**Folding wagon for camping gear and shopping**

**Who and why**
- For campers and shoppers who carry bags, crates and water from car to pitch or home.
- They want a hand-pulled wagon that folds up to stand in a car boot or cupboard.

**Size**
- Open, handle upright: at most 850 mm long and 500 mm wide, for aisles and doors.
- Folded, standing on its wheels, handle packed away: at most 300 mm long, 500 mm wide and 700 mm high.
- Holds at least 45 litres.
- Empty mass at most 8 kg, so that one person can lift it into the boot.

**Load and use**
- Goods only, 60 kg. No permanent bending at 1.5 times that load, whether it is spread over the floor or stands as one item on a 100 x 100 mm base.
- Follows the pull round tight corners and keeps its track on a straight path.
- Crosses a 5 mm doorsill fully loaded with a pull of 150 N or less. The handle must take that pull.
- Grip top at least 900 mm above the ground with the handle upright, ready to pull.
- The handle stays upright by itself when parked.
- Opens and folds by hand, without tools.

**Environment**
- Pavement, short grass and packed gravel; rain, sand and mud.

**Making it**
- 100,000 a year.
- Our trade is tubular camping furniture with cloth covers.
- Painting comes before final assembly, so no steel can be welded after it.
- Final assembly is by hand at riveting stations, with no fitting or adjusting of single pieces.

---

**What the brief asks of the structure**

The load is 600 N of goods. Two cases matter: spread over the floor, and all on one 100 mm square. With 8 kg of wagon the gross weight is 667 N, about 334 N on each pair of wheels. The handle must take 150 N.

**1. Fold the length and leave the width alone**

A rigid floor with walls that drop onto it stays over 600 mm long on its wheels; the limit is 300. Folding the width as well would need scissors in the ends too, and would cost me the stiff end frames that carry wheels and handle. The 500 mm width limit makes that unnecessary.

So there are two rigid end hoops, with a scissor side between them on each side. Eight bars, each 394 mm between end pins, rise at 35° when open. That puts the hoops' low pivots 645 mm apart and the top joints 226 mm above them. At 25° the same bars would give only 167 mm of wall height.

Two bars on each side start at the hoop feet and meet at the top centre. Two more start at the low centre and end near the top corners. Folded, those free tips rise from 406 to 570 mm above the ground, while the hoop top is at 461. A slider on the hoop leg would run off its top, so a short link, 106 mm between pins, ties each of these bars to its leg.

The bars lie in two layers 2 mm apart. The front legs sit inside the outer layer and the rear legs outside the inner one, so every bar stays straight. This makes the rear hoop 34 mm wider.

**2. The floor holds the wagon open**

A slung cloth floor would pull the end frames together under load and need a latch. I use two hinged floor halves that lie flat as a strut. Their middle joint rests on a cross bar hung from the low centre joints, so cargo weight keeps the floor down. Lifting a strap in the middle raises the halves like a roof, to about 80°, until their inner rungs meet. The feet are then 114 mm apart.

Each half has 12 x 12 x 1 mm rails of S235, with 20 x 12 x 1.2 mm rungs and three 15 x 10 x 1 mm slats of S355. With 600 N spread evenly, an inner rung takes about 50 N from each slat. Its bending moment, ends taken as free, is 7.2 Nm; over a section modulus of 254 mm³ that is 28 MPa, against 355 MPa yield.

The single item on a 100 mm square sets these sizes. I take 1.5 times its load, 900 N, and all ends as free:

- **Slat, item on its middle:** 900 x (233 − 50)/4 = 41.2 Nm; over 131 mm³ that is 314 MPa. A 10 x 10 x 0.8 mm slat would see 521 MPa.
- **Rung, item over its middle:** 900 x 356/4 = 80.1 Nm; over 254 mm³ that is 315 MPa. A 12 x 12 x 0.8 mm rung would see 685 MPa.
- **Rail, item on a side slat over the outer rung:** the near rail takes 0.83 of the load, 750 N, 48 mm from its foot. 750 x 48 x 275/323 = 30.7 Nm; over 140 mm³ that is 219 MPa, against 235 MPa yield. A 0.8 mm wall would see 262 MPa.

In S235 the slats would need 175 mm³ and the rungs 341 mm³, which is too heavy. Deeper rungs would spoil the fold: 15 mm square and centred 38 mm from the hinge, they would meet with the feet 148 mm apart instead of 114, and make the folded wagon 272 + 34 = 306 mm long. So the rungs gain width, away from the hinge, and no depth.

Two loose 2 mm PP boards spread the load over the slats. They must come out before folding, because they would hold down the cloth bottom while the bar tips lift its ends.

**3. Wheels for the doorsill, castors for the corner**

To climb 5 mm, a 120 mm wheel pair under 334 N needs a level pull at its axle of 334 x 24/55 = 146 N. An 80 mm pair would need 185 N, well over the limit.

The front wheels are castors with 46 mm of trail; the rear pair is fixed. Four castors would drift sideways on a slope. About 167 N on a front wheel gives 167 x 0.046 = 7.7 Nm at the swivel. A thrust ball bearing above the fork crown and a needle thrust bearing below it take this as a couple. The front fork is 2.5 mm S355; the rear forks, welded to the frame, are 2 mm DC01.

Each wheel turns on a 10 mm steel sleeve that its M6 bolt clamps across the fork. Tightening the bolt therefore cannot pinch the hub.

**4. A handle that packs below 700 mm**

I aim at about 1,050 mm for the grip, so that tall users need not stoop. One slide that reaches this would pack at about 700 mm, with nothing in hand. Two slides pack at about 635.

The lower stage is a fork of two 12 x 1.5 mm rods, 48 mm apart on a wide pivot. A 30 x 15 mm tube slides between them on nylon blocks. Snap buttons lock it at two lengths, 116 mm apart. Under 150 N the button bears on 6 x 1.2 mm of the block: 21 MPa.

The upper stage is a 25 x 10 mm tube in the 30 x 15 one, set steplessly by a cam lever that presses a rubber pad on it. I estimate that it holds 400 N; this must be tested wet and worn. If it slips, a bush on the tube's foot meets a key in the collar and keeps the tube in.

An acetal clip on the front hoop snaps round the handle and parks it upright.

**5. A tub that moves with the frame**

The 1 mm fabric tub hangs from posts in the four bar tips. Eyelets turn on these posts as the bars swing. Two posts beside the floor hinge hold the lift strap and the bottom to the front floor half. Inside it measures 636 x 368 x 228 mm, or 53 litres.

**Making**

- **Hoops and cranked rails (S235 tube):** bent on a CNC bender, at about three times the tube's width or more.
- **Straight tubes (S235; slats and rungs S355):** sawn from stock sections, with the holes drilled in jigs.
- **End frames, floor halves, cross bar and handle fork:** welded in fixtures, then powder coated. Pivot holes are 5.3 mm for 5 mm rivets, and each pivot rivet's solid shank is 0.5 mm longer than its bare stack (1 mm at the feet), so joints still turn after coating.
- **Links, brackets, forks and lugs:** stamped, one sheet thickness per piece. The volume carries the dies.
- **Moulded pieces:** PA6-GF30 for bar ends, blocks, collar and lever; acetal for sliding and snapping pieces; PP for hubs and grip; TPE for tyres. Walls are thin and even, with draft.
- **Cloth:** die cut flat, sewn and bound, doubled at the eyelets.
- **Bought:** rivets, washers, bolts, binding posts, thrust bearings, snap buttons, tube plugs, eyelets.

**Assembly**

1. Weld and coat the steel.
2. Plug the bar ends; rivet the scissor sides together and, by their links, to the hoops. Hang the cross bar on the low centre posts.
3. Rivet the floor halves together aside, lower them in and set the four foot rivets.
4. Build the castors, push their stems into the sockets until the buttons snap, and bolt in the rear wheels.
5. Rivet on the parking clip; build the handle and bolt it to its bracket.
6. Hang the sewn tub, fasten the lift strap and lay in the boards.

**Check against the brief**

- **Open size:** met, against 850 x 500 mm. 762 x 450 mm; 799 long with the castors turned forward, 488 wide with them turned sideways.
- **Folded size:** to be checked with the foot. Without it the wagon is 272 mm long with the castors forward, up to 488 wide, about 635 high.
- **Volume:** met, 53 litres against 45.
- **Mass:** to be checked with the brake and foot. Without them the wagon is about 7.7 kg, which leaves 0.3 kg for both.
- **60 kg spread:** met in the floor and the scissor sides. At 900 N the inner rungs see 42 MPa, against 355. Even with a side's whole 450 N on its low centre joint, it bends with 450 x 384 x 284/668 = 73 Nm; the bar from the front hoop's foot to the top centre takes 40 Nm of this at its crossing, as the link loads it too; over 200 mm³ that is 200 MPa, against 235. The end frames, forks and castors are not worked out yet; before release they must be, for this load and for the single item in a corner.
- **60 kg on 100 x 100 mm:** met in the floor by calculation. At 900 N the slats see 314 MPa and the rungs 315, against 355 MPa yield; the rails see 219, against 235. Missed in the scissor bars, when the item stands on a side slat over the middle hinge. That side then takes 0.81 of the load and its low centre joint 0.9 of this: 900 x 0.81 x 0.9 = 656 N. With the castors turned forward, the wheels stand 384 and 284 mm from that joint, and the side bends with 656 x 384 x 284/668 = 107 Nm. The bar from the front hoop's foot to the top centre takes at least half of this at its crossing; over 200 mm³ that is 268 MPa, against 235 MPa yield. Before release the four bars that run from the feet to the top centre must be S355 too, which adds no mass; the model still has them in S235.
- **Doorsill:** missed from a standstill. A level pull of 146 N at axle height would be enough with the load spread evenly, but with the handle at 35° the rear pair needs about 146/cos 35° = 178 N. At walking pace momentum helps; to be tested. Wheels of 170 mm would need 334 x 28.7/80/cos 35° = 146 N, but add mass and make it 538 mm wide with the castors sideways. Before release the buyer must say whether a rolling start will do.
- **Steering:** to be tested.
- **Handle pull:** button met, 21 MPa against about 100 for moist PA6-GF30; cam grip to be tested.
- **Grip height:** met, 1,048 mm against 900.
- **Parked handle:** to be tested. A 100 N shove at full length brings the rods to an estimated 200 MPa.
- **Folding without tools:** met, but the boards are loose pieces.
- **Painting and assembly:** no steel is welded after coating. That nothing needs fitting is not shown; it takes a tolerance sum over the scissor joints and a pilot run.
- **Pavement, short grass and packed gravel:** to be tested with the full load.
- **Rain, sand and mud:** to be tested. The castor bearings are greased but not sealed; if grit gets in, they need seal rings.

Other weak spots: the folded wagon stands on a short wheelbase. It tips at about 7° with the castors forward and about 1° with them turned in, so it should lean on something. As it can fall on a child, it needs a fold-out foot that steadies it with the castors either way. There is no brake, so a loaded wagon can run away on a slope; the rear wheels need a parking brake. Neither foot nor brake is designed yet; both must be, and pass a test on a slope, before release. The model has neither foot nor brake.

design.py (build123d, millimetres) builds the pieces and their assembly, and ends with product, the parts list, where each made piece names the folder of its shop programs. Its other words: bodies: what moves as one, the first standing still; joins: how the copies of a body hold; joints: a tree, each at 0 in the pose drawn; stops: copies that meet at the end of a range; loops: pins that close a linkage; rolls: how it runs on the floor; order: each copy with the way it comes from, and how far; show: about six seconds of the product at work; along: threaded on before the wire is fixed; slings: cloth or cord fast to two bodies; bends: pressed aside as the other moves; carries: the load of its use; yearly: how many are made in a year; spec: the ratings, loads, sizes and flows of such a product. Part 1 of 2:

FILE: design.py
"""Folding wagon: two welded end frames, scissor sides, a hinged floor, a cloth tub and a three-stage handle."""
from collections import defaultdict
from functools import cache
from math import acos, asin, atan2, cos, degrees, dist, radians, sin, tan

from build123d import *


SIDES = (-1, 1)  # near and far; also front and rear
DRAFT = 0.6
PIN, PIN_HOLE, GAP, SPACER = 5, 5.3, 2, 7  # pivot rivets
POP, POP_HOLE = 4.8, 5.1  # blind rivets
SMALL_PIN, SMALL_HOLE, BOLT_HOLE = 4, 4.2, 6.4
END_PLAY = 0.5  # a pivot rivet's solid shank is this much longer than its bare stack; the powder coat takes half of it
POST_HEAD, POST_TAP = (15, 1.5), 8  # binding posts, whose screws bottom on the barrel

# Scissor sides
BAR = (20, 10, 0.8, 2.5)  # each box tube: width, depth, wall, corner radius
ARM, RISE, PIVOT_Z = 197, 35, 180  # crossing to eye; slope when open; height of the low pivots
EYE_NECK, PLUG_PIN, TONGUE, END_FLOOR, PLUG_PLAY = 9, 16.5, 26, 2.4, 0.3
BAR_L = 2 * (ARM - EYE_NECK - PLUG_PLAY)
LINK_AT, LINK_UP, LINK_W, SHEET = 90, 186, 16, 2
LINK_RIB = (74, 2, 1.5)
PIVOT_X = 2 * ARM * cos(radians(RISE))
CROSS_Z, TOP_Z = (PIVOT_Z + n * ARM * sin(radians(RISE)) for n in (1, 2))

# End frames
FRAME = (15, 15, 1, 1.5)
LEAN, HOOP_UP, HOOP_R, FRONT_FOOT, REAR_FOOT = 5, 275, 50, 36, 42
FRONT_OUT = 201  # outer face of the front legs and of the inner bars
REAR_OUT = FRONT_OUT + GAP + FRAME[0]
INNER_Y, OUTER_Y = FRONT_OUT - BAR[1] / 2, FRONT_OUT + GAP + BAR[1] / 2
IN, OUT = INNER_Y - BAR[1] / 2, OUTER_Y + BAR[1] / 2
MEMBER_Z, MEMBER_L = 155, [2 * (y - FRAME[0]) for y in (FRONT_OUT, REAR_OUT)]
MEMBER_X = PIVOT_X - (PIVOT_Z - MEMBER_Z) * tan(radians(LEAN))
KNEE = (PIVOT_X / 2 + LINK_AT * cos(radians(RISE)), CROSS_Z + LINK_AT * sin(radians(RISE)))
HIP = (PIVOT_X + LINK_UP * sin(radians(LEAN)), PIVOT_Z + LINK_UP * cos(radians(LEAN)))
LINK = dist(KNEE, HIP)

RAIL, RUNG, SLAT = (12, 12, 1, 1.5), (20, 12, 1.2, 1.5), (15, 10, 1, 1.5)  # rungs and slats are wide, not deep, to keep the fold short
RAIL_END, RUNGS, SLAT_PITCH = 8, (42, 275), 115
SLAT_FROM, SLAT_TO, LIFT_X = 8, 304, 20  # two slats take the lift strap's posts; the same hole drains the others
FRONT_RAIL_Y = FRONT_OUT - FRAME[0] - SPACER - (RAIL[0] + END_PLAY) / 2
REAR_RAIL_Y = FRONT_OUT - BAR[1] - SPACER - (RAIL[0] + END_PLAY) / 2
CRANK, CRANK_AT, CRANK_ANGLE, CRANK_R = REAR_RAIL_Y - FRONT_RAIL_Y + RAIL[0] + GAP, 60, 20, 36
HANGER_Y, HANGER_W = FRONT_OUT - BAR[1] - GAP - SHEET, 18
HANGER_DROP, LUG_DROP = PIVOT_Z - MEMBER_Z - FRAME[1] / 2, REAR_FOOT - FRAME[1]
RUNG_L = [2 * y - RAIL[0] for y in (FRONT_RAIL_Y, REAR_RAIL_Y, REAR_RAIL_Y - CRANK)]

# The fold ends where the inner rungs meet, while the wheels still stand apart
RUNG_CORNER = Vector(RUNGS[0] - RUNG[0] / 2 + RUNG[3], RUNG[1] / 2 - RUNG[3])
PITCHED = 90 - degrees(atan2(RUNG_CORNER.Y, RUNG_CORNER.X) + asin(RUNG[3] / RUNG_CORNER.length))  # slope of the folded floor
SHUT = degrees(acos(cos(radians(PITCHED)) * cos(radians(RISE))))  # slope of the folded bars
SHUT_KNEE = Vector((ARM - LINK_AT) * cos(radians(SHUT)), (ARM + LINK_AT) * sin(radians(SHUT)))
SHUT_LEAN = degrees(atan2(SHUT_KNEE.Y, SHUT_KNEE.X) + acos((LINK_UP**2 + SHUT_KNEE.length**2 - LINK**2) / (2 * LINK_UP * SHUT_KNEE.length))) - 90
FOLD = PITCHED + LEAN - SHUT_LEAN  # how far the floor turns on the front frame

# Wheels and castors
WHEEL_R, TYRE_W, RIM_R, HUB_WALL, WEB, FLUTES, LUGS = 60, 30, 48, 2.4, 9, 5, 24
KEY_R, KEY_W = 53.5, 18  # ring that keys the tyre
SLEEVE_D, SLEEVE_WALL = 10, 1.8  # wheels and handle turn on sleeves that their bolts clamp
FORK_IN, CROWN, FORK_EYE, FORK_RIB, FORK_RIB_AT = 36, (-12, 22), 9, (14, 2.6, 0.8), (7, -15)
FRONT_SHEET, HUB_BORE, HUB_L = 2.5, SLEEVE_D + 0.2, FORK_IN - 0.8
FRONT_BEND, FRONT_RIB_AT = 6, (FORK_RIB_AT[0], -18.5)  # the S355 fork is bent along the grain: a wide inside radius, and the rib clear of it
FRONT_DROP, FRONT_TRAIL, REAR_TRAIL, REAR_SET = 63, 46, 39, 11
REAR_DROP = (PIVOT_Z - WHEEL_R + (REAR_TRAIL - REAR_SET) * sin(radians(LEAN))) / cos(radians(LEAN)) - REAR_FOOT
FRONT_TRACK, REAR_TRACK = 138, 196
SOCKET, SOCKET_L, CAP_H, CAP_T = (20, 20, 1.2, 2), 64, 13, 2
CAP_STRETCH = 0.5
STEM, STEM_L, BUTTON_Z, BUTTON_D, BUTTON_HOLE = (17, 17, 1, 1.5), 58, 44, 6, 6.5  # stem and button
PLATE, PLATE_H, PLATE_T, PLATE_R, PLATE_BEND = 42, 9, 1.5, 8, 3
RACE_BORE, RACE_D, RACE_H, NEEDLE_H = 10, 24, 9, 4  # thrust bearings: 51100 over the crown, AXK 1024 under it against the trail's moment
KINGPIN, KINGPIN_HOLE, TENON, SWIVEL_PLAY = RACE_BORE - 0.07, RACE_BORE + 0.2, 8.2, 0.35  # the powder coat takes two thirds of the play
SPREADER = (8.4, 21, 4)  # heavy washer on the kingpin's shoulder
KINGPIN_HEAD, KINGPIN_END = (14, 2), (12, 2)  # across and high
SHOULDER = PLATE_T + RACE_H + FRONT_SHEET + NEEDLE_H + SWIVEL_PLAY
CASTOR_X = MEMBER_X + (FRAME[0] + SOCKET[0]) / 2
PLATE_Z = WHEEL_R + FRONT_DROP + RACE_H + PLATE_T

# Handle; heights run along it from its pivot
HANDLE_LEAN, BRACKET_REACH, BRACKET_IN, BRACKET_R = 3.5, 19, 68, 12
BARREL_D, BARREL_T, BARREL_BORE, BARREL_L, FLANGE, DRAIN = 20, 2, 16.2, 65, 1, 3
ROD_D, ROD_WALL, ROD_Y, ROD_FOOT = 12, 1.5, 24, 8.5
OUTER, INNER = (30, 15, 0.8, 3), (25, 10, 1.2, 2.5)
BLOCK, BLOCK_H, BLOCK_CAP, LOWER_AT, UPPER_AT = (20, 65, 6), 27, 2.5, 93, 256
APRON = 20  # the upper block's stop apron
STOWED, DRAWN_OUT = BARREL_D / 2 - LOWER_AT, UPPER_AT - APRON - LOWER_AT - BLOCK_H
LOCK_D, LOCK_HOLE, LOCK_PROUD, LOCK_SEAT = 6, 6.3, 4.5, ROD_D / 2 - ROD_WALL - 0.5  # snap buttons in the far rod lock the lower block at two lengths
DISH = (15, 158)  # thumb dish round the lower block's button hole: across, cone angle
LOCKS = [LOWER_AT + BLOCK_H / 2 + z for z in (0, DRAWN_OUT)]
COLLAR_AT, COLLAR_H, COLLAR_WALL, COLLAR_LIP = 394, 45, 2.7, 3
CAM_AT, CAM_OUT, CAM_R, CAM_THROW, CAM_PAST, LEVER_W, LEVER_HOLE = 25, 21.4, 9.2, 1.6, 10, 20, 5.2
CAM_FACE = CAM_OUT - CAM_R - CAM_THROW * cos(radians(CAM_PAST))  # from the tubes' middle to the shut cam
PAD_D, PAD_BORE, PAD_T, PAD_HOLE, SHOE_T = 17.5, 5, 5, 18, 2.5  # through a steel shoe the cam squeezes a ring of 70 Shore A by 1.25, with 420 N
KEY, PEG_D, PEG_HOLE, BUSH_H, LINER = (22, 33), 10, 10.3, 30, 1.4  # the collar's key, and the bush that meets it at full length
GRIP_AT, GRIP_HALF, GRIP_WALL, GRIP_ROUND, GRIP_DEEP, GRIP_PINS = 656, 13, 2.5, 8, 31, (10, 24)
GRIP_OUTLINE = [(17, 0, 3), (22, 19, 22), (74, 35, 28), (77, 117, 24), (0, 123, 300)]
GRIP_WINDOW, GRIP_PEG = [(0, 35, 90), (54, 50, 16), (57, 99, 10), (0, 103, 300)], (61, 103)
LAP, LAP_TIGHT, LAP_ROOM = 1.5, 0.3, 0.3  # shear joint of the grip's seam: depth, interference that melts, room for the melt
CLIP_H, CLIP_T, CLIP_PINS, PINCH = 15, 1.6, 7, 0.3
BARB, BARB_HOLD, BARB_LEAD = 1.9, 50, 30  # height; slopes of its holding face and of its lead-in
BUSH_AT = COLLAR_AT + CAM_AT - KEY[1] / 2 - BUSH_H
OUTER_L, INNER_L = COLLAR_AT + COLLAR_H - COLLAR_LIP - LOWER_AT, GRIP_AT + GRIP_DEEP - BUSH_AT
ROD_L = UPPER_AT + BLOCK_H - BLOCK_CAP - ROD_FOOT
HANDLE_X = MEMBER_X + FRAME[0] / 2 + BRACKET_REACH

# Tub
CLOTH, FOLD_R, SEAM, HEM = 1, 1.5, 12, 15  # FOLD_R is to the middle of the cloth; flat panels without sag or creases
TUB_X, TUB_Y, TUB_H, TUB_R, BAND_H = 319, 185, 229, 16, 52
TAB_TURN, TAB_END, TAB_BACK, TAB_SHORT, TAB_HOLE = 310, 10.5, 8, 8, 6.5  # each tab is folded back over a patch, and an eyelet grips the three plies
PATCH, EYELET = (17, 26, 2), (5.5, 13, 0.4)  # the eyelet turns on its post's smooth barrel
TAB_T, BINDING = 2 * CLOTH + PATCH[2], 12
HOOD_EDGE, HOOD_DROP = (-4, 126), 68  # along the bars from the top joint; depth below it
POCKET_W, POCKET_H, POCKET_D, POCKET_Y, POCKET_UP, MESH, MESH_PITCH = 84, 98, 15, 110, 28, 4.5, 11
STRAP_W, STRAP_Y, STRAP_TOP, STRAP_SEWN, STRAP_HANG, STRAP_ANGLE, STRAP_R = 25, 92, 174, 14, 40, 30, 3
BOARD, FINGER, LIFT, CLOTH_HOLE = (268, 320, 2), (105, 25), (150, 18), 5.5  # loose floor boards with finger holes, and the lift strap between them
BOARD_X = SLAT_TO - BOARD[0] / 2
CLOSING_L, PATCH_L = 210, 50  # hook strap and loop patch that keep the wagon folded
TUB_Z = PIVOT_Z + RAIL[1] / 2 + SLAT[1]

FRONT = Pos(-PIVOT_X, 0, PIVOT_Z) * Rot(0, -LEAN, 0)
REAR = Pos(PIVOT_X, 0, PIVOT_Z) * Rot(0, LEAN, 0)
HANDLE = Pos(-HANDLE_X, 0, MEMBER_Z) * Rot(0, -HANDLE_LEAN, 0)
CLIP = FRONT * Pos(-FRAME[0] / 2, 0, HOOP_UP)
CLIP_GAP = (HANDLE.inverse() * CLIP * Pos(0, 0, CLIP_H / 2)).position.X - OUTER[1] / 2
UP = (Align.CENTER, Align.CENTER, Align.MIN)


def outline(corners):
    """A face through (x, y) or (x, y, radius) corners."""
    with BuildSketch(mode=Mode.PRIVATE) as sketch:
        Polygon(*[c[:2] for c in corners], align=None)
        for x, y, r in (c for c in corners if len(c) == 3):
            fillet(sketch.vertices().sort_by_distance((x, y))[0], r)
    return sketch.sketch


def both(half):
    """Corners of one half, with their mirror image about x = 0."""
    return half + [(-c[0], *c[1:]) for c in reversed(half) if c[0]]


def band(points, radius, thickness):
    """The section of a sheet that is folded along its middle line."""
    with BuildSketch(mode=Mode.PRIVATE) as sketch:
        with BuildLine():
            FilletPolyline(*points, radius=radius)
        trace(line_width=thickness)
    return sketch.sketch


def section(w, h, wall, r):
    with BuildSketch(mode=Mode.PRIVATE) as sketch:
        RectangleRounded(w, h, r)
        RectangleRounded(w - 2 * wall, h - 2 * wall, r - wall, mode=Mode.SUBTRACT)
    return sketch.sketch


def rib(length, width, height):
    """The room that an embossed rib takes above z = 0: a flat top and walls at 45 degrees."""
    with BuildPart(mode=Mode.PRIVATE) as part:
        with BuildSketch():
            SlotOverall(length + 2 * height, width + 2 * height)
        extrude(amount=height, taper=45)
    return part.part


def tube(size, length, holes=(), hole=PIN_HOLE):
    """Stock tube along z from 0, with holes right through along y."""
    with BuildPart() as part:
        with BuildSketch():
            add(section(*size))
        extrude(amount=length)
        for z in holes:
            with Locations(Plane.XZ * Pos(0, z)):
                Hole(hole / 2)
    return part.part


def ring(bore, outside, length):
    with BuildPart() as part:
        Cylinder(outside / 2, length, align=UP)
        Hole(bore / 2)
    return part.part


# ---- Plain lengths of tube
def make_front_member():
    return tube(FRAME, MEMBER_L[0])


def make_rear_member():
    return tube(FRAME, MEMBER_L[1])


def make_front_rung():
    return tube(RUNG, RUNG_L[0])


def make_rear_rung():
    return tube(RUNG, RUNG_L[1])


def make_short_rung():
    return tube(RUNG, RUNG_L[2])


def make_slat():
    return tube(SLAT, SLAT_TO - SLAT_FROM, [LIFT_X - SLAT_FROM])


def make_cross_bar():
    return tube(RAIL, 2 * HANGER_Y)


def make_axle_sleeve():
    return ring(BOLT_HOLE, SLEEVE_D, FORK_IN)


def make_pivot_sleeve():
    return ring(BOLT_HOLE, SLEEVE_D, BRACKET_IN)


# ---- Scissor sides: x along the piece, z outward
def make_scissor_bar(holes=()):
    with BuildPart() as part:
        with BuildSketch(Plane.YZ):
            add(section(*BAR))
        extrude(amount=BAR_L / 2, both=True)
        with Locations(*[(x, 0) for x in (0, *holes)]):
            Hole(PIN_HOLE / 2)
        with GridLocations(2 * (ARM - PLUG_PIN), 0, 2, 1):
            Hole(POP_HOLE / 2)
    return part.part


def make_v_bar():
    return make_scissor_bar([LINK_AT])


def make_bar_end():
    r, half, deep = BAR[0] / 2, BAR[1] / 2, BAR[1] / 2 - BAR[2]
    with BuildPart() as part:
        with BuildSketch():
            Circle(r)
            with Locations((-EYE_NECK / 2, 0)):
                Rectangle(EYE_NECK, 2 * r)
            split(bisect_by=Plane.YZ.offset(-EYE_NECK))
        extrude(amount=half, both=True, taper=DRAFT)
        chamfer([e for k in (0, -1) for e in part.edges().group_by(Axis.Z)[k] if e.center().X > 1 - EYE_NECK], 1)
        with BuildSketch(mode=Mode.PRIVATE) as tongue, Locations((-EYE_NECK - TONGUE / 2 + 1, 0)):
            Rectangle(TONGUE + 2, 2 * (r - BAR[2]) - PLUG_PLAY)
        for depth in (deep, PLUG_PLAY - deep):  # the rivet draws it against the tube's outer wall
            extrude(tongue.sketch, depth, taper=DRAFT)
        chamfer([e for e in part.edges().filter_by(Axis.X) if e.center().X < -EYE_NECK and abs(e.center().Z) > 3], 1.3)
        with BuildSketch(Plane.XY.offset(-deep)), Locations((-EYE_NECK - TONGUE / 2, 0)):
            RectangleRounded(TONGUE - 4, 12.5, 2)
        extrude(amount=2 * deep - END_FLOOR, taper=1, mode=Mode.SUBTRACT)
        with BuildSketch(Plane.XY.offset(-half)):  # cored on the inner face
            with PolarLocations(6.3, 6, 30):
                Circle(1.6)
        extrude(amount=2 * half - END_FLOOR, taper=1, mode=Mode.SUBTRACT)
        Hole(PIN_HOLE / 2)
        with Locations((-PLUG_PIN, 0)):
            Hole(POP_HOLE / 2)
    return part.part


def make_link():
    with BuildPart() as part:
        with BuildSketch():
            SlotCenterToCenter(LINK, LINK_W)
            with GridLocations(LINK, 0, 2, 1):
                Circle(PIN_HOLE / 2, mode=Mode.SUBTRACT)
        extrude(amount=SHEET)
        add(Pos(0, 0, SHEET) * rib(*LINK_RIB))
        add(rib(*LINK_RIB), mode=Mode.SUBTRACT)
    return part.part


# ---- End frames: the hoop's origin lies between its low pivots
def make_hoop(out, foot, clip=False):
    y = out - FRAME[0] / 2
    with BuildPart() as part:
        with BuildLine(Plane.YZ):
            FilletPolyline((-y, -foot), (-y, HOOP_UP), (y, HOOP_UP), (y, -foot), radius=HOOP_R)
        with BuildSketch(Plane.XY.offset(-foot)), Locations((0, -y)):
            add(section(*FRAME))
        sweep()
        with Locations(Plane.XZ), Locations((0, 0), (0, LINK_UP)):
            Hole(PIN_HOLE / 2)
        if clip:
            with Locations(Plane.YZ.offset(-FRAME[0] / 2)), Locations(*[(s * CLIP_PINS, HOOP_UP) for s in SIDES]):
                Hole(POP_HOLE / 2, 3)
    return part.part


def make_front_hoop():
    return make_hoop(FRONT_OUT, FRONT_FOOT, clip=True)


def make_rear_hoop():
    return make_hoop(REAR_OUT, REAR_FOOT)


def make_socket(size=SOCKET, length=SOCKET_L):
    with BuildPart() as part:
        add(tube(size, length))
        with Locations(Plane.YZ.offset(size[0] / 2) * Pos(0, BUTTON_Z)):
            Hole(BUTTON_HOLE / 2, 3)
    return part.part


def make_stem():
    return make_socket(STEM, STEM_L)


def make_socket_cap():
    """Soft; it is stretched over the socket, whose end lies at z = 0."""
    with BuildPart() as part:
        with BuildSketch(Plane.XY.offset(CAP_T - CAP_H)):
            RectangleRounded(SOCKET[0] + 2 * CAP_T, SOCKET[0] + 2 * CAP_T, SOCKET[3] + CAP_T)
        extrude(amount=CAP_H, taper=1)
        fillet(part.edges().group_by(Axis.Z)[-1], 1.5)
        with BuildSketch(Plane.XY.offset(CAP_T - CAP_H)):
            RectangleRounded(SOCKET[0] - CAP_STRETCH, SOCKET[0] - CAP_STRETCH, SOCKET[3])
        extrude(amount=CAP_H - CAP_T, taper=DRAFT, mode=Mode.SUBTRACT)
        chamfer(part.faces().sort_by(Axis.Z)[0].inner_wires()[0].edges(), 0.6)
    return part.part


def make_leg_plug():
    with BuildPart() as part:
        with BuildSketch():
            RectangleRounded(FRAME[0], FRAME[1], FRAME[3])
        extrude(amount=-2.5)
        with BuildSketch():
            add(section(FRAME[0] - 2 * FRAME[2] + 0.06, FRAME[1] - 2 * FRAME[2] + 0.06, 0.9, 1))
        extrude(amount=10)
    return part.part


# ---- Floor
def make_front_rail():
    return tube(RAIL, PIVOT_X + 2 * RAIL_END, (RAIL_END, RAIL_END + PIVOT_X))


CRANK_RUN = CRANK / tan(radians(CRANK_ANGLE))
REAR_RAIL_PATH = [(-RAIL_END, CRANK), (CRANK_AT, CRANK), (CRANK_AT + CRANK_RUN, 0), (PIVOT_X + RAIL_END, 0)]


def make_rear_rail():
    """Cranked inward to lap the front rail."""
    with BuildPart() as part:
        with BuildLine():
            FilletPolyline(*REAR_RAIL_PATH, radius=CRANK_R)
        with BuildSketch(Plane.YZ.offset(-RAIL_END)), Locations((CRANK, 0)):
            add(section(*RAIL))
        sweep()
        with Locations(Plane.XZ), Locations((0, 0), (PIVOT_X, 0)):
            Hole(PIN_HOLE / 2)
    return part.part


def make_hanger(drop=HANGER_DROP, width=HANGER_W):
    """Hangs the cross bar; on the front member it carries the foot rivet's inner end."""
    with BuildPart() as part:
        with BuildSketch():
            r = width / 2
            add(outline([(-r, -drop, 1), (r, -drop, 1), (r, r, r - 1), (-r, r, r - 1)]))
            Circle(PIN_HOLE / 2, mode=Mode.SUBTRACT)
        extrude(amount=SHEET)
    return part.part


def make_rear_lug():
    return make_hanger(LUG_DROP, FRAME[0])


# ---- Wheels and forks
def fork_side(trail, drop):
    """One leg seen from the side, with the top of the crown at 0."""
    with BuildSketch(mode=Mode.PRIVATE) as sketch:
        front, back = (Vector(trail, -drop) + Vector(FORK_EYE, 0).rotate(Axis.Z, a) for a in (235, 48))
        with BuildLine():
            Polyline((CROWN[0], -10), (CROWN[0], 0), (CROWN[1], 0), (CROWN[1], -10))
            RadiusArc((CROWN[0], -10), front, -1.6 * drop)
            RadiusArc((CROWN[1], -10), back, -1.6 * drop)
            ThreePointArc(front, Vector(trail, -drop) + Vector(FORK_EYE, 0).rotate(Axis.Z, -35), back)
        make_face()
    return sketch.sketch

def make_fork(trail, drop, sheet, bend=SHEET, rib_at=FORK_RIB_AT):
    y = (FORK_IN + sheet) / 2
    with BuildPart() as part:
        with BuildSketch(Plane.YZ):
            add(band([(-y, -2 * drop), (-y, -sheet / 2), (y, -sheet / 2), (y, -2 * drop)], bend + sheet / 2, sheet))
        extrude(amount=2 * trail, both=True)
        with BuildSketch(Plane.XZ):
            add(fork_side(trail, drop))
            with Locations((trail, -drop)):
                Circle(BOLT_HOLE / 2, mode=Mode.SUBTRACT)
        extrude(amount=FORK_IN, both=True, mode=Mode.INTERSECT)
        for s in SIDES:
            inside = Plane((rib_at[0], s * FORK_IN / 2, rib_at[1]), (1, 0, 0), (0, s, 0))
            add(inside.offset(sheet) * rib(*FORK_RIB))
            add(inside * rib(*FORK_RIB), mode=Mode.SUBTRACT)
    return part.part


def make_front_fork():
    with BuildPart() as part:
        add(make_fork(FRONT_TRAIL, FRONT_DROP, FRONT_SHEET, FRONT_BEND, FRONT_RIB_AT))
        Hole(KINGPIN_HOLE / 2)
    return part.part


def make_rear_fork():
    return make_fork(REAR_TRAIL, REAR_DROP, SHEET)


def plate_form(inset, depth):
    """The outside of the castor plate, or with an inset its inside."""
    with BuildPart(mode=Mode.PRIVATE) as part:
        with BuildSketch(Plane.XY.offset(-inset)):
            RectangleRounded(PLATE - 2 * inset, PLATE - 2 * inset, PLATE_R - inset)
        extrude(amount=inset - depth)
        fillet(part.edges().group_by(Axis.Z)[-1], PLATE_BEND + PLATE_T - inset)
    return part.part


def make_castor_plate():
    with BuildPart() as part:
        add(plate_form(0, PLATE_H))
        add(plate_form(PLATE_T, PLATE_H), mode=Mode.SUBTRACT)
        Hole(KINGPIN_HOLE / 2)
    return part.part


def make_kingpin():
    """Its tenon is orbit-riveted over the heavy washer, which seats on the shoulder and so sets the play."""
    with BuildPart() as part:
        with BuildSketch(Plane.XZ):
            head, end, low = KINGPIN_HEAD[0] / 2, KINGPIN_END[0] / 2, -SHOULDER - SPREADER[2]
            add(outline([(0, KINGPIN_HEAD[1]), (head, KINGPIN_HEAD[1]), (head, 0), (KINGPIN / 2, 0), (KINGPIN / 2, -SHOULDER), (TENON / 2, -SHOULDER),
                         (TENON / 2, low), (end, low), (end, low - KINGPIN_END[1]), (0, low - KINGPIN_END[1])]))
        revolve()
    return part.part

def button_leaf(x, width):
    """The V of a snap button, between the walls at x and -x; its free leg presses on the far one."""
    with BuildPart() as part:
        with BuildSketch(Plane.XZ):
            add(band([(x - 0.25, 5), (x - 0.25, -6), (2, -32), (-2, -32), (-x + 0.05, -2), (-x + 0.05, 2)], 1.9, 0.5))
        extrude(amount=width / 2, both=True)
    return part.part


def button_stud(x, d, tip):
    with BuildPart() as part:
        with BuildSketch(Plane.YZ.offset(x)):
            Circle(d / 2)
        extrude(amount=tip - x)
        fillet(part.edges().group_by(Axis.X)[-1], d / 2 - 0.5)
    return part.part


def make_button():
    x = STEM[0] / 2 - STEM[2]
    return button_leaf(x, 8) + button_stud(x, BUTTON_D, x + 5.5)


@cache
def make_hub():
    """Its straight bore runs greased on the sleeve over its whole length."""
    half, boss, bore, lean = TYRE_W / 2, HUB_L / 2, HUB_BORE / 2, tan(radians(1))
    inner, outer = bore + 3, RIM_R - HUB_WALL - 0.4
    with BuildPart() as part:
        with BuildSketch(Plane.XZ):
            add(outline([(bore, 0), (KEY_R, 0), (KEY_R - 0.2, KEY_W / 2), (KEY_R - 1.8, KEY_W / 2), (KEY_R - 2, HUB_WALL / 2), (RIM_R, HUB_WALL / 2),
                         (RIM_R - half * lean, half), (outer + 0.5, half), (outer, WEB), (inner, WEB), (inner - 0.3, boss), (bore, boss)]))
            mirror(about=Plane.XZ)
        revolve()
        with BuildSketch(mode=Mode.PRIVATE) as flute:
            reach = 2 * RIM_R
            Polygon((2.2, 0), *[(2.2 + reach, s * reach * tan(radians(90 / FLUTES))) for s in SIDES], align=None)
            Circle(outer - 0.3, mode=Mode.INTERSECT)
            Circle(inner + 0.3, mode=Mode.SUBTRACT)
        pocket = extrude(Pos(0, 0, WEB) * flute.sketch, HUB_WALL - 2 * WEB, taper=2.5, mode=Mode.PRIVATE)
        with PolarLocations(0, FLUTES):  # the flutes of the two faces alternate
            add([pocket, Rot(0, 180, 0) * pocket], mode=Mode.SUBTRACT)
    return part.part


def make_tyre():
    half = TYRE_W / 2
    with BuildPart() as part:
        with BuildSketch(Plane.XZ):
            add(outline([(RIM_R - 1, -half), (WHEEL_R - 1, -half, 4), (WHEEL_R + 0.05, 0, 30), (WHEEL_R - 1, half, 4), (RIM_R - 1, half)]))
        revolve()
        add(make_hub(), mode=Mode.SUBTRACT)
        with BuildSketch(Plane.YZ.offset(WHEEL_R - 1.2).rotated((0, -4, 0))):
            Polygon((0, 1), (5.5, half + 1), (-5.5, half + 1), align=None)
        notch = extrude(amount=4, mode=Mode.PRIVATE)
        with PolarLocations(0, LUGS):  # staggered notches leave a zigzag rib
            add([notch, Rot(0, 0, 180 / LUGS) * Rot(180, 0, 0) * notch], mode=Mode.SUBTRACT)
    return part.part


# ---- Handle: z along it, -x forward
def make_handle_bracket():
    y, x = (BRACKET_IN + SHEET) / 2, BRACKET_REACH - SHEET / 2
    with BuildPart() as part:
        with BuildSketch():
            add(band([(-BRACKET_R, -y), (x, -y), (x, y), (-BRACKET_R, y)], 1.5 * SHEET, SHEET))
        extrude(amount=BRACKET_R, both=True)
        with BuildSketch(Plane.XZ):
            SlotCenterPoint((BRACKET_REACH, 0), (0, 0), 2 * BRACKET_R)
            Circle(BOLT_HOLE / 2, mode=Mode.SUBTRACT)
        extrude(amount=BRACKET_IN, both=True, mode=Mode.INTERSECT)
    return part.part


def make_pivot_tube():
    with BuildPart() as part:
        with BuildSketch(Plane.XZ):
            Circle(BARREL_D / 2)
            Circle(BARREL_BORE / 2, mode=Mode.SUBTRACT)
        extrude(amount=BARREL_L / 2, both=True)
        with BuildSketch(), GridLocations(0, 2 * ROD_Y, 1, 2):  # the rods vent and drain here
            Circle(DRAIN / 2)
        extrude(amount=BARREL_D, mode=Mode.SUBTRACT)
    return part.part


def make_pivot_bush():
    """Slips into the pivot tube; the bracket keeps it there."""
    with BuildPart() as part:
        Cylinder(BARREL_D / 2 - 0.5, FLANGE, align=UP)
        with Locations((0, 0, -3)):
            Cylinder(8, 6)
        Hole(SLEEVE_D / 2 + 0.1)
    return part.part


def make_rod(locks=()):
    """Its foot is coped to the pivot tube, whose axis is y."""
    with BuildPart() as part:
        add(Pos(0, 0, ROD_FOOT) * ring(ROD_D - 2 * ROD_WALL, ROD_D, ROD_L))
        with Locations(Plane.XZ):
            Hole(BARREL_D / 2)
        with Locations(Plane.YZ * Pos(0, UPPER_AT + BLOCK_H / 2)):
            Hole(SMALL_HOLE / 2)
        for z in locks:
            with Locations(Plane((0, ROD_D / 2, z), z_dir=(0, 1, 0))):
                Hole(LOCK_HOLE / 2, ROD_D / 2)
    return part.part


def make_lock_rod():
    return make_rod(LOCKS)


def make_outer_tube():
    with BuildPart() as part:
        add(tube(OUTER, OUTER_L, [BLOCK_H / 2], SMALL_HOLE))
        with Locations(Plane.XZ.offset(-OUTER[1] / 2) * Pos(0, COLLAR_AT + CAM_AT - LOWER_AT)):
            Hole(PAD_HOLE / 2, 3)
        with Locations(Plane.XZ.offset(OUTER[1] / 2) * Pos(0, COLLAR_AT + CAM_AT - LOWER_AT)):
            Hole(PEG_HOLE / 2, 3)
    return part.part


def make_inner_tube():
    with BuildPart() as part:
        add(tube(INNER, INNER_L, [GRIP_AT + z - BUSH_AT for z in GRIP_PINS], SMALL_HOLE))
        with Locations(Plane.XZ * Pos(0, BUSH_H / 2)):
            Hole(PEG_HOLE / 2)
    return part.part


def way(size, play):
    """The opening that a handle tube passes through."""
    with BuildSketch(mode=Mode.PRIVATE) as sketch:
        RectangleRounded(size[1] + 2 * play, size[0] + 2 * play, size[3] + play)
    return sketch.sketch


def make_block(rod_depth, pins):
    """Drawn from its underside, where the bores are widest."""
    with BuildPart() as part:
        with BuildSketch():
            RectangleRounded(*BLOCK)
        extrude(amount=BLOCK_H, taper=DRAFT)
        fillet(part.edges().group_by(Axis.Z)[-1], 1)
        extrude(way(OUTER, 0.5), BLOCK_H, taper=DRAFT, mode=Mode.SUBTRACT)
        with BuildSketch(), GridLocations(0, 2 * ROD_Y, 1, 2):
            Circle(ROD_D / 2 + 0.6)
        extrude(amount=rod_depth, taper=DRAFT, mode=Mode.SUBTRACT)
        with Locations(Plane.YZ), Locations(*[(y, BLOCK_H / 2) for y in pins]):
            Hole(SMALL_HOLE / 2)
    return part.part


def make_lower_block():
    with BuildPart() as part:
        add(make_block(BLOCK_H, [0]))
        with Locations(Plane((0, BLOCK[1] / 2, BLOCK_H / 2), z_dir=(0, 1, 0))):
            CounterSinkHole(LOCK_HOLE / 2, DISH[0] / 2, ROD_D / 2, DISH[1])
    return part.part


def make_upper_block():
    with BuildPart() as part:
        add(make_block(BLOCK_H - BLOCK_CAP, [-ROD_Y, ROD_Y]))
        with BuildSketch():  # the apron's cheeks land on the lower block's solid corners
            add(outline([(5, -19), (BLOCK[0] / 2 + 1, -19, 4), (BLOCK[0] / 2 + 1, 19, 4), (5, 19)]))
            add(way(OUTER, 0.5), mode=Mode.SUBTRACT)
        extrude(amount=-APRON, taper=DRAFT)
    return part.part


def collar_bore(past):
    """The outer tube's seat, and above it the lip that guides the inner tube."""
    with BuildPart(mode=Mode.PRIVATE) as part:
        extrude(Pos(0, 0, COLLAR_H - COLLAR_LIP) * way(OUTER, 0.2), COLLAR_LIP - COLLAR_H - past, taper=-DRAFT)
        extrude(way(INNER, 0.25), COLLAR_H + 1)
    return part.part


def make_collar():
    """z = 0 at its lower end."""
    deep, wide = OUTER[1] / 2 + COLLAR_WALL, OUTER[0] + 2 * COLLAR_WALL
    with BuildPart() as part:
        with BuildSketch(Plane.YZ), Locations((0, COLLAR_H / 2)):
            Rectangle(wide + 0.4, COLLAR_H)
        extrude(amount=deep, both=True, taper=DRAFT)
        fillet([e for e in part.edges().filter_by(Axis.Z, tolerance=2) if abs(e.center().X) > 1], 5.5)
        for s in SIDES:  # lugs for the lever
            with BuildSketch(Plane.YZ.offset(-deep + 1)), Locations((s * (LEVER_W / 2 + 1.8), CAM_AT)):
                Rectangle(3.2, 24)
            blade = extrude(amount=-30, taper=DRAFT, mode=Mode.PRIVATE)
            with BuildSketch(Plane.XZ, mode=Mode.PRIVATE) as lug:
                add(outline([(-deep + 2, CAM_AT - 10), (-deep + 2, CAM_AT + 10), (-CAM_OUT - 7, CAM_AT + 7, 6.5), (-CAM_OUT - 7, CAM_AT - 7, 6.5)]))
            add(blade & extrude(lug.sketch, wide, both=True, mode=Mode.PRIVATE))
        add(collar_bore(1), mode=Mode.SUBTRACT)
        with Locations(Plane.XZ * Pos(-CAM_OUT, CAM_AT)):
            Hole(LEVER_HOLE / 2)
        with Locations(Plane.YZ.offset(-deep) * Pos(0, CAM_AT)):
            Hole(PAD_HOLE / 2, 4)
        with Locations(Plane.YZ.offset(deep) * Pos(0, CAM_AT)):
            Hole(PEG_HOLE / 2, 4)
    return part.part


def make_cam_lever():
    """Its pin on z; +x toward the tube. The cam's crest lies CAM_PAST beyond the shoe when shut."""
    heel = CAM_OUT - OUTER[1] / 2 - COLLAR_WALL
    with BuildPart() as part:
        with BuildSketch(), PolarLocations(CAM_THROW, 1, CAM_PAST):
            Circle(CAM_R)
        extrude(amount=LEVER_W / 2, both=True, taper=DRAFT)
        with BuildSketch():
            add(outline([(-5, -4), (4.5, -27, 36), (0, -50, 1.6), (4, -51, 1.6), (8.7, -27, 40), (-0.8, -4)]))
        extrude(amount=LEVER_W / 2 - 0.2, both=True, taper=DRAFT)
        with BuildSketch():  # the heel stops it on the collar
            add(outline([(0, -6), (5.5, -24), (heel, -23), (heel, -19), (6, -6)]))
        extrude(amount=1.5, both=True, taper=DRAFT)
        for s in SIDES:  # cored from both faces
            with BuildSketch(Plane.XY.offset(s * LEVER_W / 2)):
                with PolarLocations(CAM_THROW / 2, 1, CAM_PAST), PolarLocations(5.9, 6, 30):
                    Circle(1.3)
            extrude(amount=-s * (LEVER_W / 2 - 1.5), taper=1, mode=Mode.SUBTRACT)
        with BuildSketch():
            Circle(LEVER_HOLE / 2)
        extrude(amount=LEVER_W / 2, both=True, taper=-DRAFT, mode=Mode.SUBTRACT)
    return part.part


def peg(length, inset=0):
    """A peg on z = 0, or with an inset its core."""
    with BuildPart(mode=Mode.PRIVATE) as part:
        with BuildSketch():
            Circle(PEG_D / 2 - inset)
        extrude(amount=length, taper=1)
    return part.part


def make_stop_bush():
    """One of two half shells, each pegged in the inner tube's foot; z leaves the tube's middle, y runs along it."""
    face = INNER[1] / 2 + 0.05
    with BuildPart() as part:
        with BuildSketch(Plane.XY.offset(0.5)):
            Rectangle(INNER[0] + 0.2 + 2 * LINER, BUSH_H)
        extrude(amount=face + LINER - 0.5, taper=DRAFT)
        fillet(part.edges().group_by(Axis.Z)[-1].filter_by(Axis.Y), OUTER[3] - OUTER[2])
        with BuildSketch(Plane.XZ):
            add(outline(both([(INNER[0] / 2 + 0.15, 0), (INNER[0] / 2 + 0.1, face, INNER[3])])))
        extrude(amount=BUSH_H, both=True, mode=Mode.SUBTRACT)
        add(Pos(0, 0, face) * Rot(180, 0, 0) * peg(2.5))
        add(Pos(0, 0, face + LINER) * Rot(180, 0, 0) * peg(2.5, LINER), mode=Mode.SUBTRACT)
    return part.part


def make_collar_key():
    """Lies between the tubes; its peg passes out through the outer tube and the collar."""
    reach = OUTER[2] + COLLAR_WALL
    with BuildPart() as part:
        with BuildSketch():
            RectangleRounded(*KEY, 1)
        extrude(amount=-LINER)
        add(peg(reach))
        add(Pos(0, 0, -LINER) * peg(reach, LINER), mode=Mode.SUBTRACT)
    return part.part


@cache
def grip_form(inset):
    """Half of the grip as a solid, or with an inset the room inside it."""
    with BuildPart(mode=Mode.PRIVATE) as part:
        with BuildSketch():
            add(outline(both(GRIP_OUTLINE)))
            add(outline(both(GRIP_WINDOW)), mode=Mode.SUBTRACT)
            if inset:
                offset(amount=-inset)
        extrude(amount=GRIP_HALF - inset)
        draft(part.faces().filter_by(lambda f: abs(f.normal_at().Z) < 0.1), Plane.XY, 1.5)
        fillet(part.edges().group_by(Axis.Z)[-1], GRIP_ROUND - inset)
    return part.part


def grip_lap(outside, inside, start):
    """A strip along the seam between two insets, on the side beyond x = start."""
    with BuildSketch(mode=Mode.PRIVATE) as sketch:
        loop = outline(both(GRIP_OUTLINE)) - outline(both(GRIP_WINDOW))
        add(offset(loop, -outside, mode=Mode.PRIVATE))
        offset(loop, -inside, mode=Mode.SUBTRACT)
        split(bisect_by=Plane.YZ.offset(start))
    return sketch.sketch


def grip_notch(past):
    with BuildPart(mode=Mode.PRIVATE) as part:
        with BuildSketch(), Locations((0, (5 - past) / 2)):
            Rectangle(INNER[0] + 0.8, 5 + past)
        extrude(amount=INNER[1] / 2 + 0.05, taper=3)
    return part.part


def make_grip_half():
    """The tube lies along y; two halves, face to face, make the grip."""
    with BuildPart() as part:
        add(grip_form(0))
        add(grip_form(GRIP_WALL), mode=Mode.SUBTRACT)
        roof = Plane.XY.offset(GRIP_HALF - GRIP_WALL + 0.5)
        with BuildSketch(roof), Locations(*[(0, y) for y in GRIP_PINS]):  # bosses bear on the tube
            Circle(4)
        extrude(amount=INNER[1] / 2 - roof.origin.Z, taper=1)
        with BuildSketch(roof), Locations(*[(s * GRIP_PEG[0], GRIP_PEG[1]) for s in SIDES]):  # peg and socket
            Circle(3.2)
        extrude(amount=-roof.origin.Z, taper=1)
        with Locations(GRIP_PEG):
            Cylinder(1.5, 5.6)
        with Locations((-GRIP_PEG[0], GRIP_PEG[1])):
            Hole(1.55, 3)
        extrude(grip_lap(GRIP_WALL / 2 - LAP_TIGHT, GRIP_WALL, LAP_ROOM), -LAP)  # the tongue on one side meets the other half's rebate
        extrude(grip_lap(GRIP_WALL / 2, GRIP_WALL + LAP_ROOM, 0).mirror(Plane.YZ), LAP + LAP_ROOM, dir=(0, 0, 1), mode=Mode.SUBTRACT)
        add([grip_notch(1), grip_notch(1).mirror(Plane.XY)], mode=Mode.SUBTRACT)
        with Locations(*[(0, y) for y in GRIP_PINS]):
            Hole(SMALL_HOLE / 2)
    return part.part


def make_parking_clip():
    """Its back lies on the top rail at x = 0; the jaws pinch the outer tube and the barbs close round its front corners."""
    y, front = OUTER[0] / 2 - PINCH, -CLIP_GAP - OUTER[1]
    root, mouth = front + BARB / tan(radians(BARB_HOLD)), front - (BARB + 1) / tan(radians(BARB_LEAD))
    jaw = [(0, y + CLIP_T, 2.5), (root - 0.7, y + CLIP_T), (front - 0.4, y + 0.2), (mouth + 0.8, y + 2.4), (mouth, y + 1),
           (front, y - BARB), (root, y), (-CLIP_T, y, 0.9), (-CLIP_T, 0.8), (-CLIP_GAP, 0.8)]
    with BuildPart() as part:
        with BuildSketch(Plane.XY.offset(CLIP_H / 2)):
            add(outline(jaw + [(c[0], -c[1], *c[2:]) for c in reversed(jaw)]))
        extrude(amount=CLIP_H, dir=(0, 0, -1), taper=DRAFT)
        with Locations(Plane.YZ), GridLocations(2 * CLIP_PINS, 0, 2, 1):
            Hole(POP_HOLE / 2, 2)
    return part.part


def make_cam_pad():
    return ring(PAD_BORE, PAD_D, PAD_T)


def make_cam_shoe():
    with BuildPart() as part:
        Cylinder(PAD_D / 2, SHOE_T, align=UP)
    return part.part


# ---- Tub: the middle lines of the cloth, with z = 0 under its bottom
WALL_Y, END_X, END_Y, RIM = TUB_Y - CLOTH / 2, TUB_X - CLOTH / 2, TUB_Y - 1.5 * CLOTH, TUB_H - CLOTH / 2
SIDE_X, HEM_Y = TUB_X - TUB_R, WALL_Y - 2 * FOLD_R - 0.02
BODY_LINE = [(-HEM_Y, RIM - HEM), (-HEM_Y, RIM), (-WALL_Y, RIM), (-WALL_Y, CLOTH / 2), (WALL_Y, CLOTH / 2), (WALL_Y, RIM), (HEM_Y, RIM), (HEM_Y, RIM - HEM)]
END_R, END_FOOT, END_TOP = TUB_R - CLOTH / 2, CLOTH + FOLD_R + CLOTH / 2, TUB_H - 2.5
END_LINE = [(SIDE_X - SEAM, -END_Y), (END_X, -END_Y), (END_X, END_Y), (SIDE_X - SEAM, END_Y)]
END_SEAM, FLAT_Y = [(END_X, 10), (END_X, 1.5 * CLOTH), (END_X - SEAM, 1.5 * CLOTH)], END_Y - END_R - 3
BOTTOM = (2 * TUB_X, 2 * TUB_Y - 8, TUB_R - 4)


def make_tub_body():
    """Bottom and long walls in one, hemmed at the top."""
    with BuildPart() as part:
        with BuildSketch(Plane.YZ):
            add(band(BODY_LINE, FOLD_R, CLOTH))
        extrude(amount=SIDE_X, both=True)
        with BuildSketch():
            RectangleRounded(*BOTTOM)
        extrude(amount=CLOTH)
        with GridLocations(2 * LIFT_X, 2 * SLAT_PITCH, 2, 2):  # two for the lift strap's posts, two to drain
            Hole(CLOTH_HOLE / 2)
    return part.part


def make_tub_end():
    with BuildPart() as part:
        with BuildSketch(Plane.XY.offset(END_FOOT)):
            add(band(END_LINE, END_R, CLOTH))
        extrude(amount=END_TOP - END_FOOT)
        with BuildSketch(Plane.XZ):  # seam allowance on the bottom
            add(band(END_SEAM, FOLD_R, CLOTH))
        extrude(amount=FLAT_Y, both=True)
    return part.part


def band_line(face):
    y = face - EYELET[2] - CLOTH / 2
    back = y - TAB_T + CLOTH - 0.02
    half = [(TUB_X + CLOTH / 2, TUB_Y - 8), (TAB_TURN, y), (PIVOT_X + TAB_END, y), (PIVOT_X + TAB_END, back), (PIVOT_X - TAB_BACK, back)]
    return [(x, -y) for x, y in reversed(half)] + half


def make_band(face):
    """Runs along the top of an end wall and out to the inner faces of two bar tips."""
    with BuildPart() as part:
        with BuildSketch(Plane.XY.offset(END_TOP)):
            add(band(band_line(face), FOLD_R, CLOTH))
        extrude(amount=-BAND_H)
        with Locations((PIVOT_X + TAB_SHORT, 0, END_TOP - PATCH[1])):  # clears the leaning hoop
            Box(TAB_END, 2 * face, BAND_H, align=(Align.MIN, Align.CENTER, Align.MAX), mode=Mode.SUBTRACT)
        with Locations(*[(PIVOT_X, s * face, TOP_Z - TUB_Z) for s in SIDES]):
            Cylinder(TAB_HOLE / 2, 3 * TAB_T, rotation=(90, 0, 0), mode=Mode.SUBTRACT)
    return part.part


def make_front_band():
    return make_band(IN)


def make_rear_band():
    return make_band(OUT - BAR[1])


def make_tab_patch():
    with BuildPart() as part:
        with BuildSketch():
            RectangleRounded(*PATCH[:2], 2)
            Circle(TAB_HOLE / 2, mode=Mode.SUBTRACT)
        extrude(amount=PATCH[2])
    return part.part


HOOD_OUT, HOOD_FACE = OUT + 2.5 - TUB_Y, (BAR[0] + CLOTH) / 2 - FOLD_R
HOOD_LINE = [(HOOD_FACE - 2, HOOD_OUT), (BAR[0] / 2 + CLOTH / 2, HOOD_OUT), (BAR[0] / 2 + CLOTH / 2, CLOTH / 2), (BAR[0] / 2 + 8, CLOTH / 2)]

def hood_face():
    corner = Vector(HOOD_EDGE[1], HOOD_FACE).rotate(Axis.Z, -RISE)
    return outline(both([(0, -HOOD_DROP - 4, 900), (corner.X - 2, -HOOD_DROP), (corner.X, corner.Y), (0, HOOD_FACE / cos(radians(RISE)))]))


def make_side_pocket():
    """Caps the top joint, at the origin; its roof lies on the two bars."""
    with BuildPart() as part:
        with BuildSketch(Plane.XY.offset(HOOD_OUT - CLOTH / 2)):
            add(hood_face())
        extrude(amount=CLOTH)
        with BuildSketch(Plane.YZ.offset(HOOD_EDGE[0]), mode=Mode.PRIVATE) as roof:
            add(band(HOOD_LINE, FOLD_R, CLOTH))
        half = Rot(0, 0, -RISE) * extrude(roof.sketch, HOOD_EDGE[1] - HOOD_EDGE[0], dir=(1, 0, 0), mode=Mode.PRIVATE)
        add([half, half.mirror(Plane.YZ)])
    return part.part


POCKET_LINE = both([(POCKET_W / 2 + SEAM, CLOTH / 2), (POCKET_W / 2, CLOTH / 2), (POCKET_W / 2, POCKET_D)])
POCKET_FOOT = [(POCKET_D, 10), (POCKET_D, -FOLD_R - 0.5), (CLOTH / 2, -FOLD_R - 0.5), (CLOTH / 2, -SEAM)]
POCKET_R, POCKET_FLAT = 4, POCKET_W / 2 - 7
MESH_HOLES = [(MESH_PITCH * (i - 3 + j % 2 / 2), POCKET_H - BINDING - 5 - j * MESH_PITCH / 2) for j in range(7) for i in range(7 - j % 2)]


def make_front_pocket():
    """y stands off the wall."""
    with BuildPart() as part:
        with BuildSketch():
            add(band(POCKET_LINE, POCKET_R, CLOTH))
        extrude(amount=POCKET_H)
        with BuildSketch(Plane.YZ):
            add(band(POCKET_FOOT, FOLD_R, CLOTH))
        extrude(amount=POCKET_FLAT, both=True)
        with BuildSketch(Plane.XZ), Locations(*MESH_HOLES):
            Rectangle(MESH, MESH, rotation=45)
        extrude(amount=-2 * POCKET_D, mode=Mode.SUBTRACT)
    return part.part


STRAP_PLANE = Plane.XZ.rotated((STRAP_ANGLE, 0, 0)).offset(-CLOTH / 2)


def strap_outline():
    inner = STRAP_Y - STRAP_W
    return outline(both([(inner, STRAP_W - STRAP_HANG, 8), (inner, STRAP_SEWN), (STRAP_Y, STRAP_SEWN), (STRAP_Y, -STRAP_HANG, 30)]))


def make_carry_strap():
    """A loop that hangs out from the front wall; its two ends are sewn on."""
    hang = STRAP_PLANE.y_dir
    with BuildPart() as part:
        with BuildSketch(Plane.YZ):
            add(band([(0, STRAP_SEWN), (0, 0), (-2 * STRAP_HANG * hang.Y, -2 * STRAP_HANG * hang.Z)], STRAP_R, CLOTH))
        extrude(amount=STRAP_Y, both=True)
        with BuildSketch(STRAP_PLANE):
            add(strap_outline())
        extrude(amount=STRAP_HANG, both=True, mode=Mode.INTERSECT)
    return part.part


LIFT_END = SLAT_PITCH + STRAP_W
LIFT_LINE = both([(LIFT_END, CLOTH / 2), (SLAT_PITCH - 15, CLOTH / 2), (LIFT[0] / 2, LIFT[1])])


def make_lift_strap():
    with BuildPart() as part:
        with BuildSketch(Plane.XZ):
            add(band(LIFT_LINE, STRAP_R, CLOTH))
        extrude(amount=STRAP_W / 2, both=True)
        with GridLocations(2 * SLAT_PITCH, 0, 2, 1):
            Hole(CLOTH_HOLE / 2)
    return part.part

def make_stiffener():
    """Lies loose in the tub and is lifted out before folding, so that the tub's ends can rise with the bar tips."""
    with BuildPart() as part:
        with BuildSketch():
            RectangleRounded(BOARD[0], BOARD[1], 15)
            with Locations((FINGER[0], SLAT_PITCH / 2)):
                Circle(FINGER[1] / 2, mode=Mode.SUBTRACT)
        extrude(amount=BOARD[2])
    return part.part


def tape(length, width, corner):
    with BuildPart() as part:
        with BuildSketch():
            RectangleRounded(length, width, corner)
        extrude(amount=CLOTH)
    return part.part


def make_closing_strap():
    """Hook tape; on the folded wagon it is laid over the top onto the loop patch."""
    return tape(CLOSING_L, STRAP_W, 4)


def make_loop_patch():
    return tape(PATCH_L, STRAP_W, 4)


BINDING_Y, BINDING_R = FLAT_Y - SEAM, TUB_R + CLOTH / 2
BINDING_LINE = both([(TUB_X + CLOTH / 2, BINDING_Y), (TUB_X + CLOTH / 2, TUB_Y + CLOTH / 2)])


def make_side_binding():
    """Runs along the foot of a long wall and round both corners."""
    with BuildPart() as part:
        with BuildSketch():
            add(band(BINDING_LINE, BINDING_R, CLOTH))
        extrude(amount=BINDING)
    return part.part


def make_end_binding():
    return tape(2 * BINDING_Y, BINDING, 1)


def make_pocket_binding():
    return tape(2 * (POCKET_W / 2 - POCKET_R), BINDING, 1)


# ---- Bought fasteners: the head bears on z = 0, the shank points down
def rivet(d, grip):
    """Semi-tubular rivet, as set."""
    r, head = d / 2, 2 * d
    with BuildPart() as part:
        with BuildSketch(Plane.XZ):
            add(outline([(0, 1), (0.8, 1), (1.2, 1.6), (head / 2, 1.3, 1.1), (head / 2, 0), (r, 0), (r, -grip), (r + 1.7, -grip), (r + 1.7, -grip - 1.2, 0.9), (r - 1, -grip - 1.2), (r - 1, 1.5 - grip), (0, 2 - grip)]))
        revolve()
    return part.part


def blind_rivet(grip):
    """4.8 x 8, as set."""
    with BuildPart() as part:
        with BuildSketch(Plane.XZ):
            add(outline([(0, 0.4), (1.2, 0.4), (1.2, 1.4), (POP, 1, 0.8), (POP, 0), (POP / 2, 0), (POP / 2, -grip), (3.3, -grip), (3.3, -grip - 1.5), (POP / 2, -7), (0, -7)]))
        revolve()
    return part.part


def screw(d, length, head, high, edge):
    with BuildPart() as part:
        Cylinder(head / 2, high, align=UP)
        fillet(part.edges().group_by(Axis.Z)[-1], edge)
        with BuildSketch(Plane.XY.offset(high)):
            RegularPolygon(0.32 * d, 6, major_radius=False)
        extrude(amount=-0.6 * high, mode=Mode.SUBTRACT)
        with Locations((0, 0, -length)):
            Cylinder(d / 2, length, align=UP)
    return part.part


def post(length):
    """The barrel of a binding post, with a hexagon socket in its head."""
    with BuildPart() as part:
        add(screw(PIN, length, *POST_HEAD, 1))
        with Locations(Plane((0, 0, -length), z_dir=(0, 0, -1))):
            Hole(2, POST_TAP)
    return part.part


def eyelet():
    """As set; it stands on z = 0."""
    bore, flange, t = EYELET
    with BuildPart() as part:
        add(ring(bore, flange, TAB_T + 2 * t))
        add(Pos(0, 0, t) * ring(bore + 2 * t, 2 * flange, TAB_T), mode=Mode.SUBTRACT)
    return part.part


def lock_nut(d, flats, hexagon, high):
    with BuildPart() as part:
        with BuildSketch():
            RegularPolygon(flats / 2, 6, major_radius=False)
        extrude(amount=hexagon)
        Cylinder(flats / 2 - 0.3, high, align=UP)
        Hole(d / 2)
    return part.part


# ---- The assembly, in the order of work
at, bodies, joins, order = defaultdict(list), defaultdict(list), [], []
X, Y, Z = Vector(1, 0, 0), Vector(0, 1, 0), Vector(0, 0, 1)
NEAR = {-1: "near", 1: "far"}


def put(name, place, body, way=None, travel=70, **held):
    """One more copy. It comes from way, or else down its own z; held names its joins."""
    at[name].append(place)
    copy = f"{name}-{len(at[name])}"
    bodies[body].append(copy)
    order.append({"put": [copy], "from": way or Plane(place).z_dir, "travel": travel})
    joins.extend([copy, other, kind] for kind, others in held.items() for other in others)
    return copy


def group(name, first, way, travel):
    """What was put since the copy first is built aside and comes in as one."""
    k = [step.get("put") for step in order].index([first])
    order[k:] = [{"group": name, "steps": order[k:]}, {"put": ["@" + name], "from": way, "travel": travel}]


def as_one(way):
    """The last two copies are one bought unit."""
    order[-2:] = [{"put": order[-2]["put"] + order[-1]["put"], **way}]


def side(s, x, y, z, angle=0):
    """A place on side s, with x along a slope and z outward."""
    return Plane((x, s * y, z), (cos(radians(angle)), 0, sin(radians(angle))), (0, s, 0)).location


def axle(place, fork, name, sheet):
    """Wheel, sleeve, bolt and lock nut; place has its z toward the near side."""
    hub = put("Hub", place, name)
    put("Tyre", place, name, overmould=[hub])
    put("Axle sleeve", place * Pos(0, 0, -FORK_IN / 2), fork)
    group(name, hub, -Z, 100)
    put("Axle bolt", place * Pos(0, 0, FORK_IN / 2 + sheet), fork)
    put("Lock nut", place * Rot(180, 0, 0) * Pos(0, 0, FORK_IN / 2 + sheet), fork)


def bind(name, place, length, body):
    """A binding post and its screw."""
    put(name, place, body, travel=40)
    put("Post screw", place * Pos(0, 0, -length) * Rot(180, 0, 0), body, travel=10)


def bar(name, s, x, y, angle, body, way):
    place = side(s, x, y, CROSS_Z, angle)
    copy = put(name, place, body)
    for turn in (0, 180):
        end = place * Rot(0, 0, turn) * Pos(ARM, 0, 0)
        put("Bar end", end, body, Plane(end).x_dir)
        put("Bar end rivet", end * Pos(-PLUG_PIN, 0, BAR[1] / 2), body)
    group(body, copy, way, 300)


FRONT_LOW, REAR_LOW, CENTRE, TOP = (-PIVOT_X, PIVOT_Z), (PIVOT_X, PIVOT_Z), (0, PIVOT_Z), (0, TOP_Z)
ACROSS = Rot(90, 0, 0)
FRONT_LUG_Y, REAR_LUG_Y = (y - (RAIL[0] + END_PLAY) / 2 - GAP for y in (FRONT_RAIL_Y, REAR_RAIL_Y))
CENTRE_POST, TIP_POST, FLOOR_POST = 26 + END_PLAY, 15, 12
upright = lambda y: Pos(0, y + SHEET / 2, 0) * ACROSS

# End frames, MIG welded; every weldment is coated before anything is riveted to it
put("Front hoop", FRONT, "front frame")
put("Front member", Pos(-MEMBER_X, MEMBER_L[0] / 2, MEMBER_Z) * ACROSS, "front frame", -Z, weld=["Front hoop-1"])
put("Handle bracket", Pos(-HANDLE_X, 0, MEMBER_Z), "front frame", -X, weld=["Front member-1"])
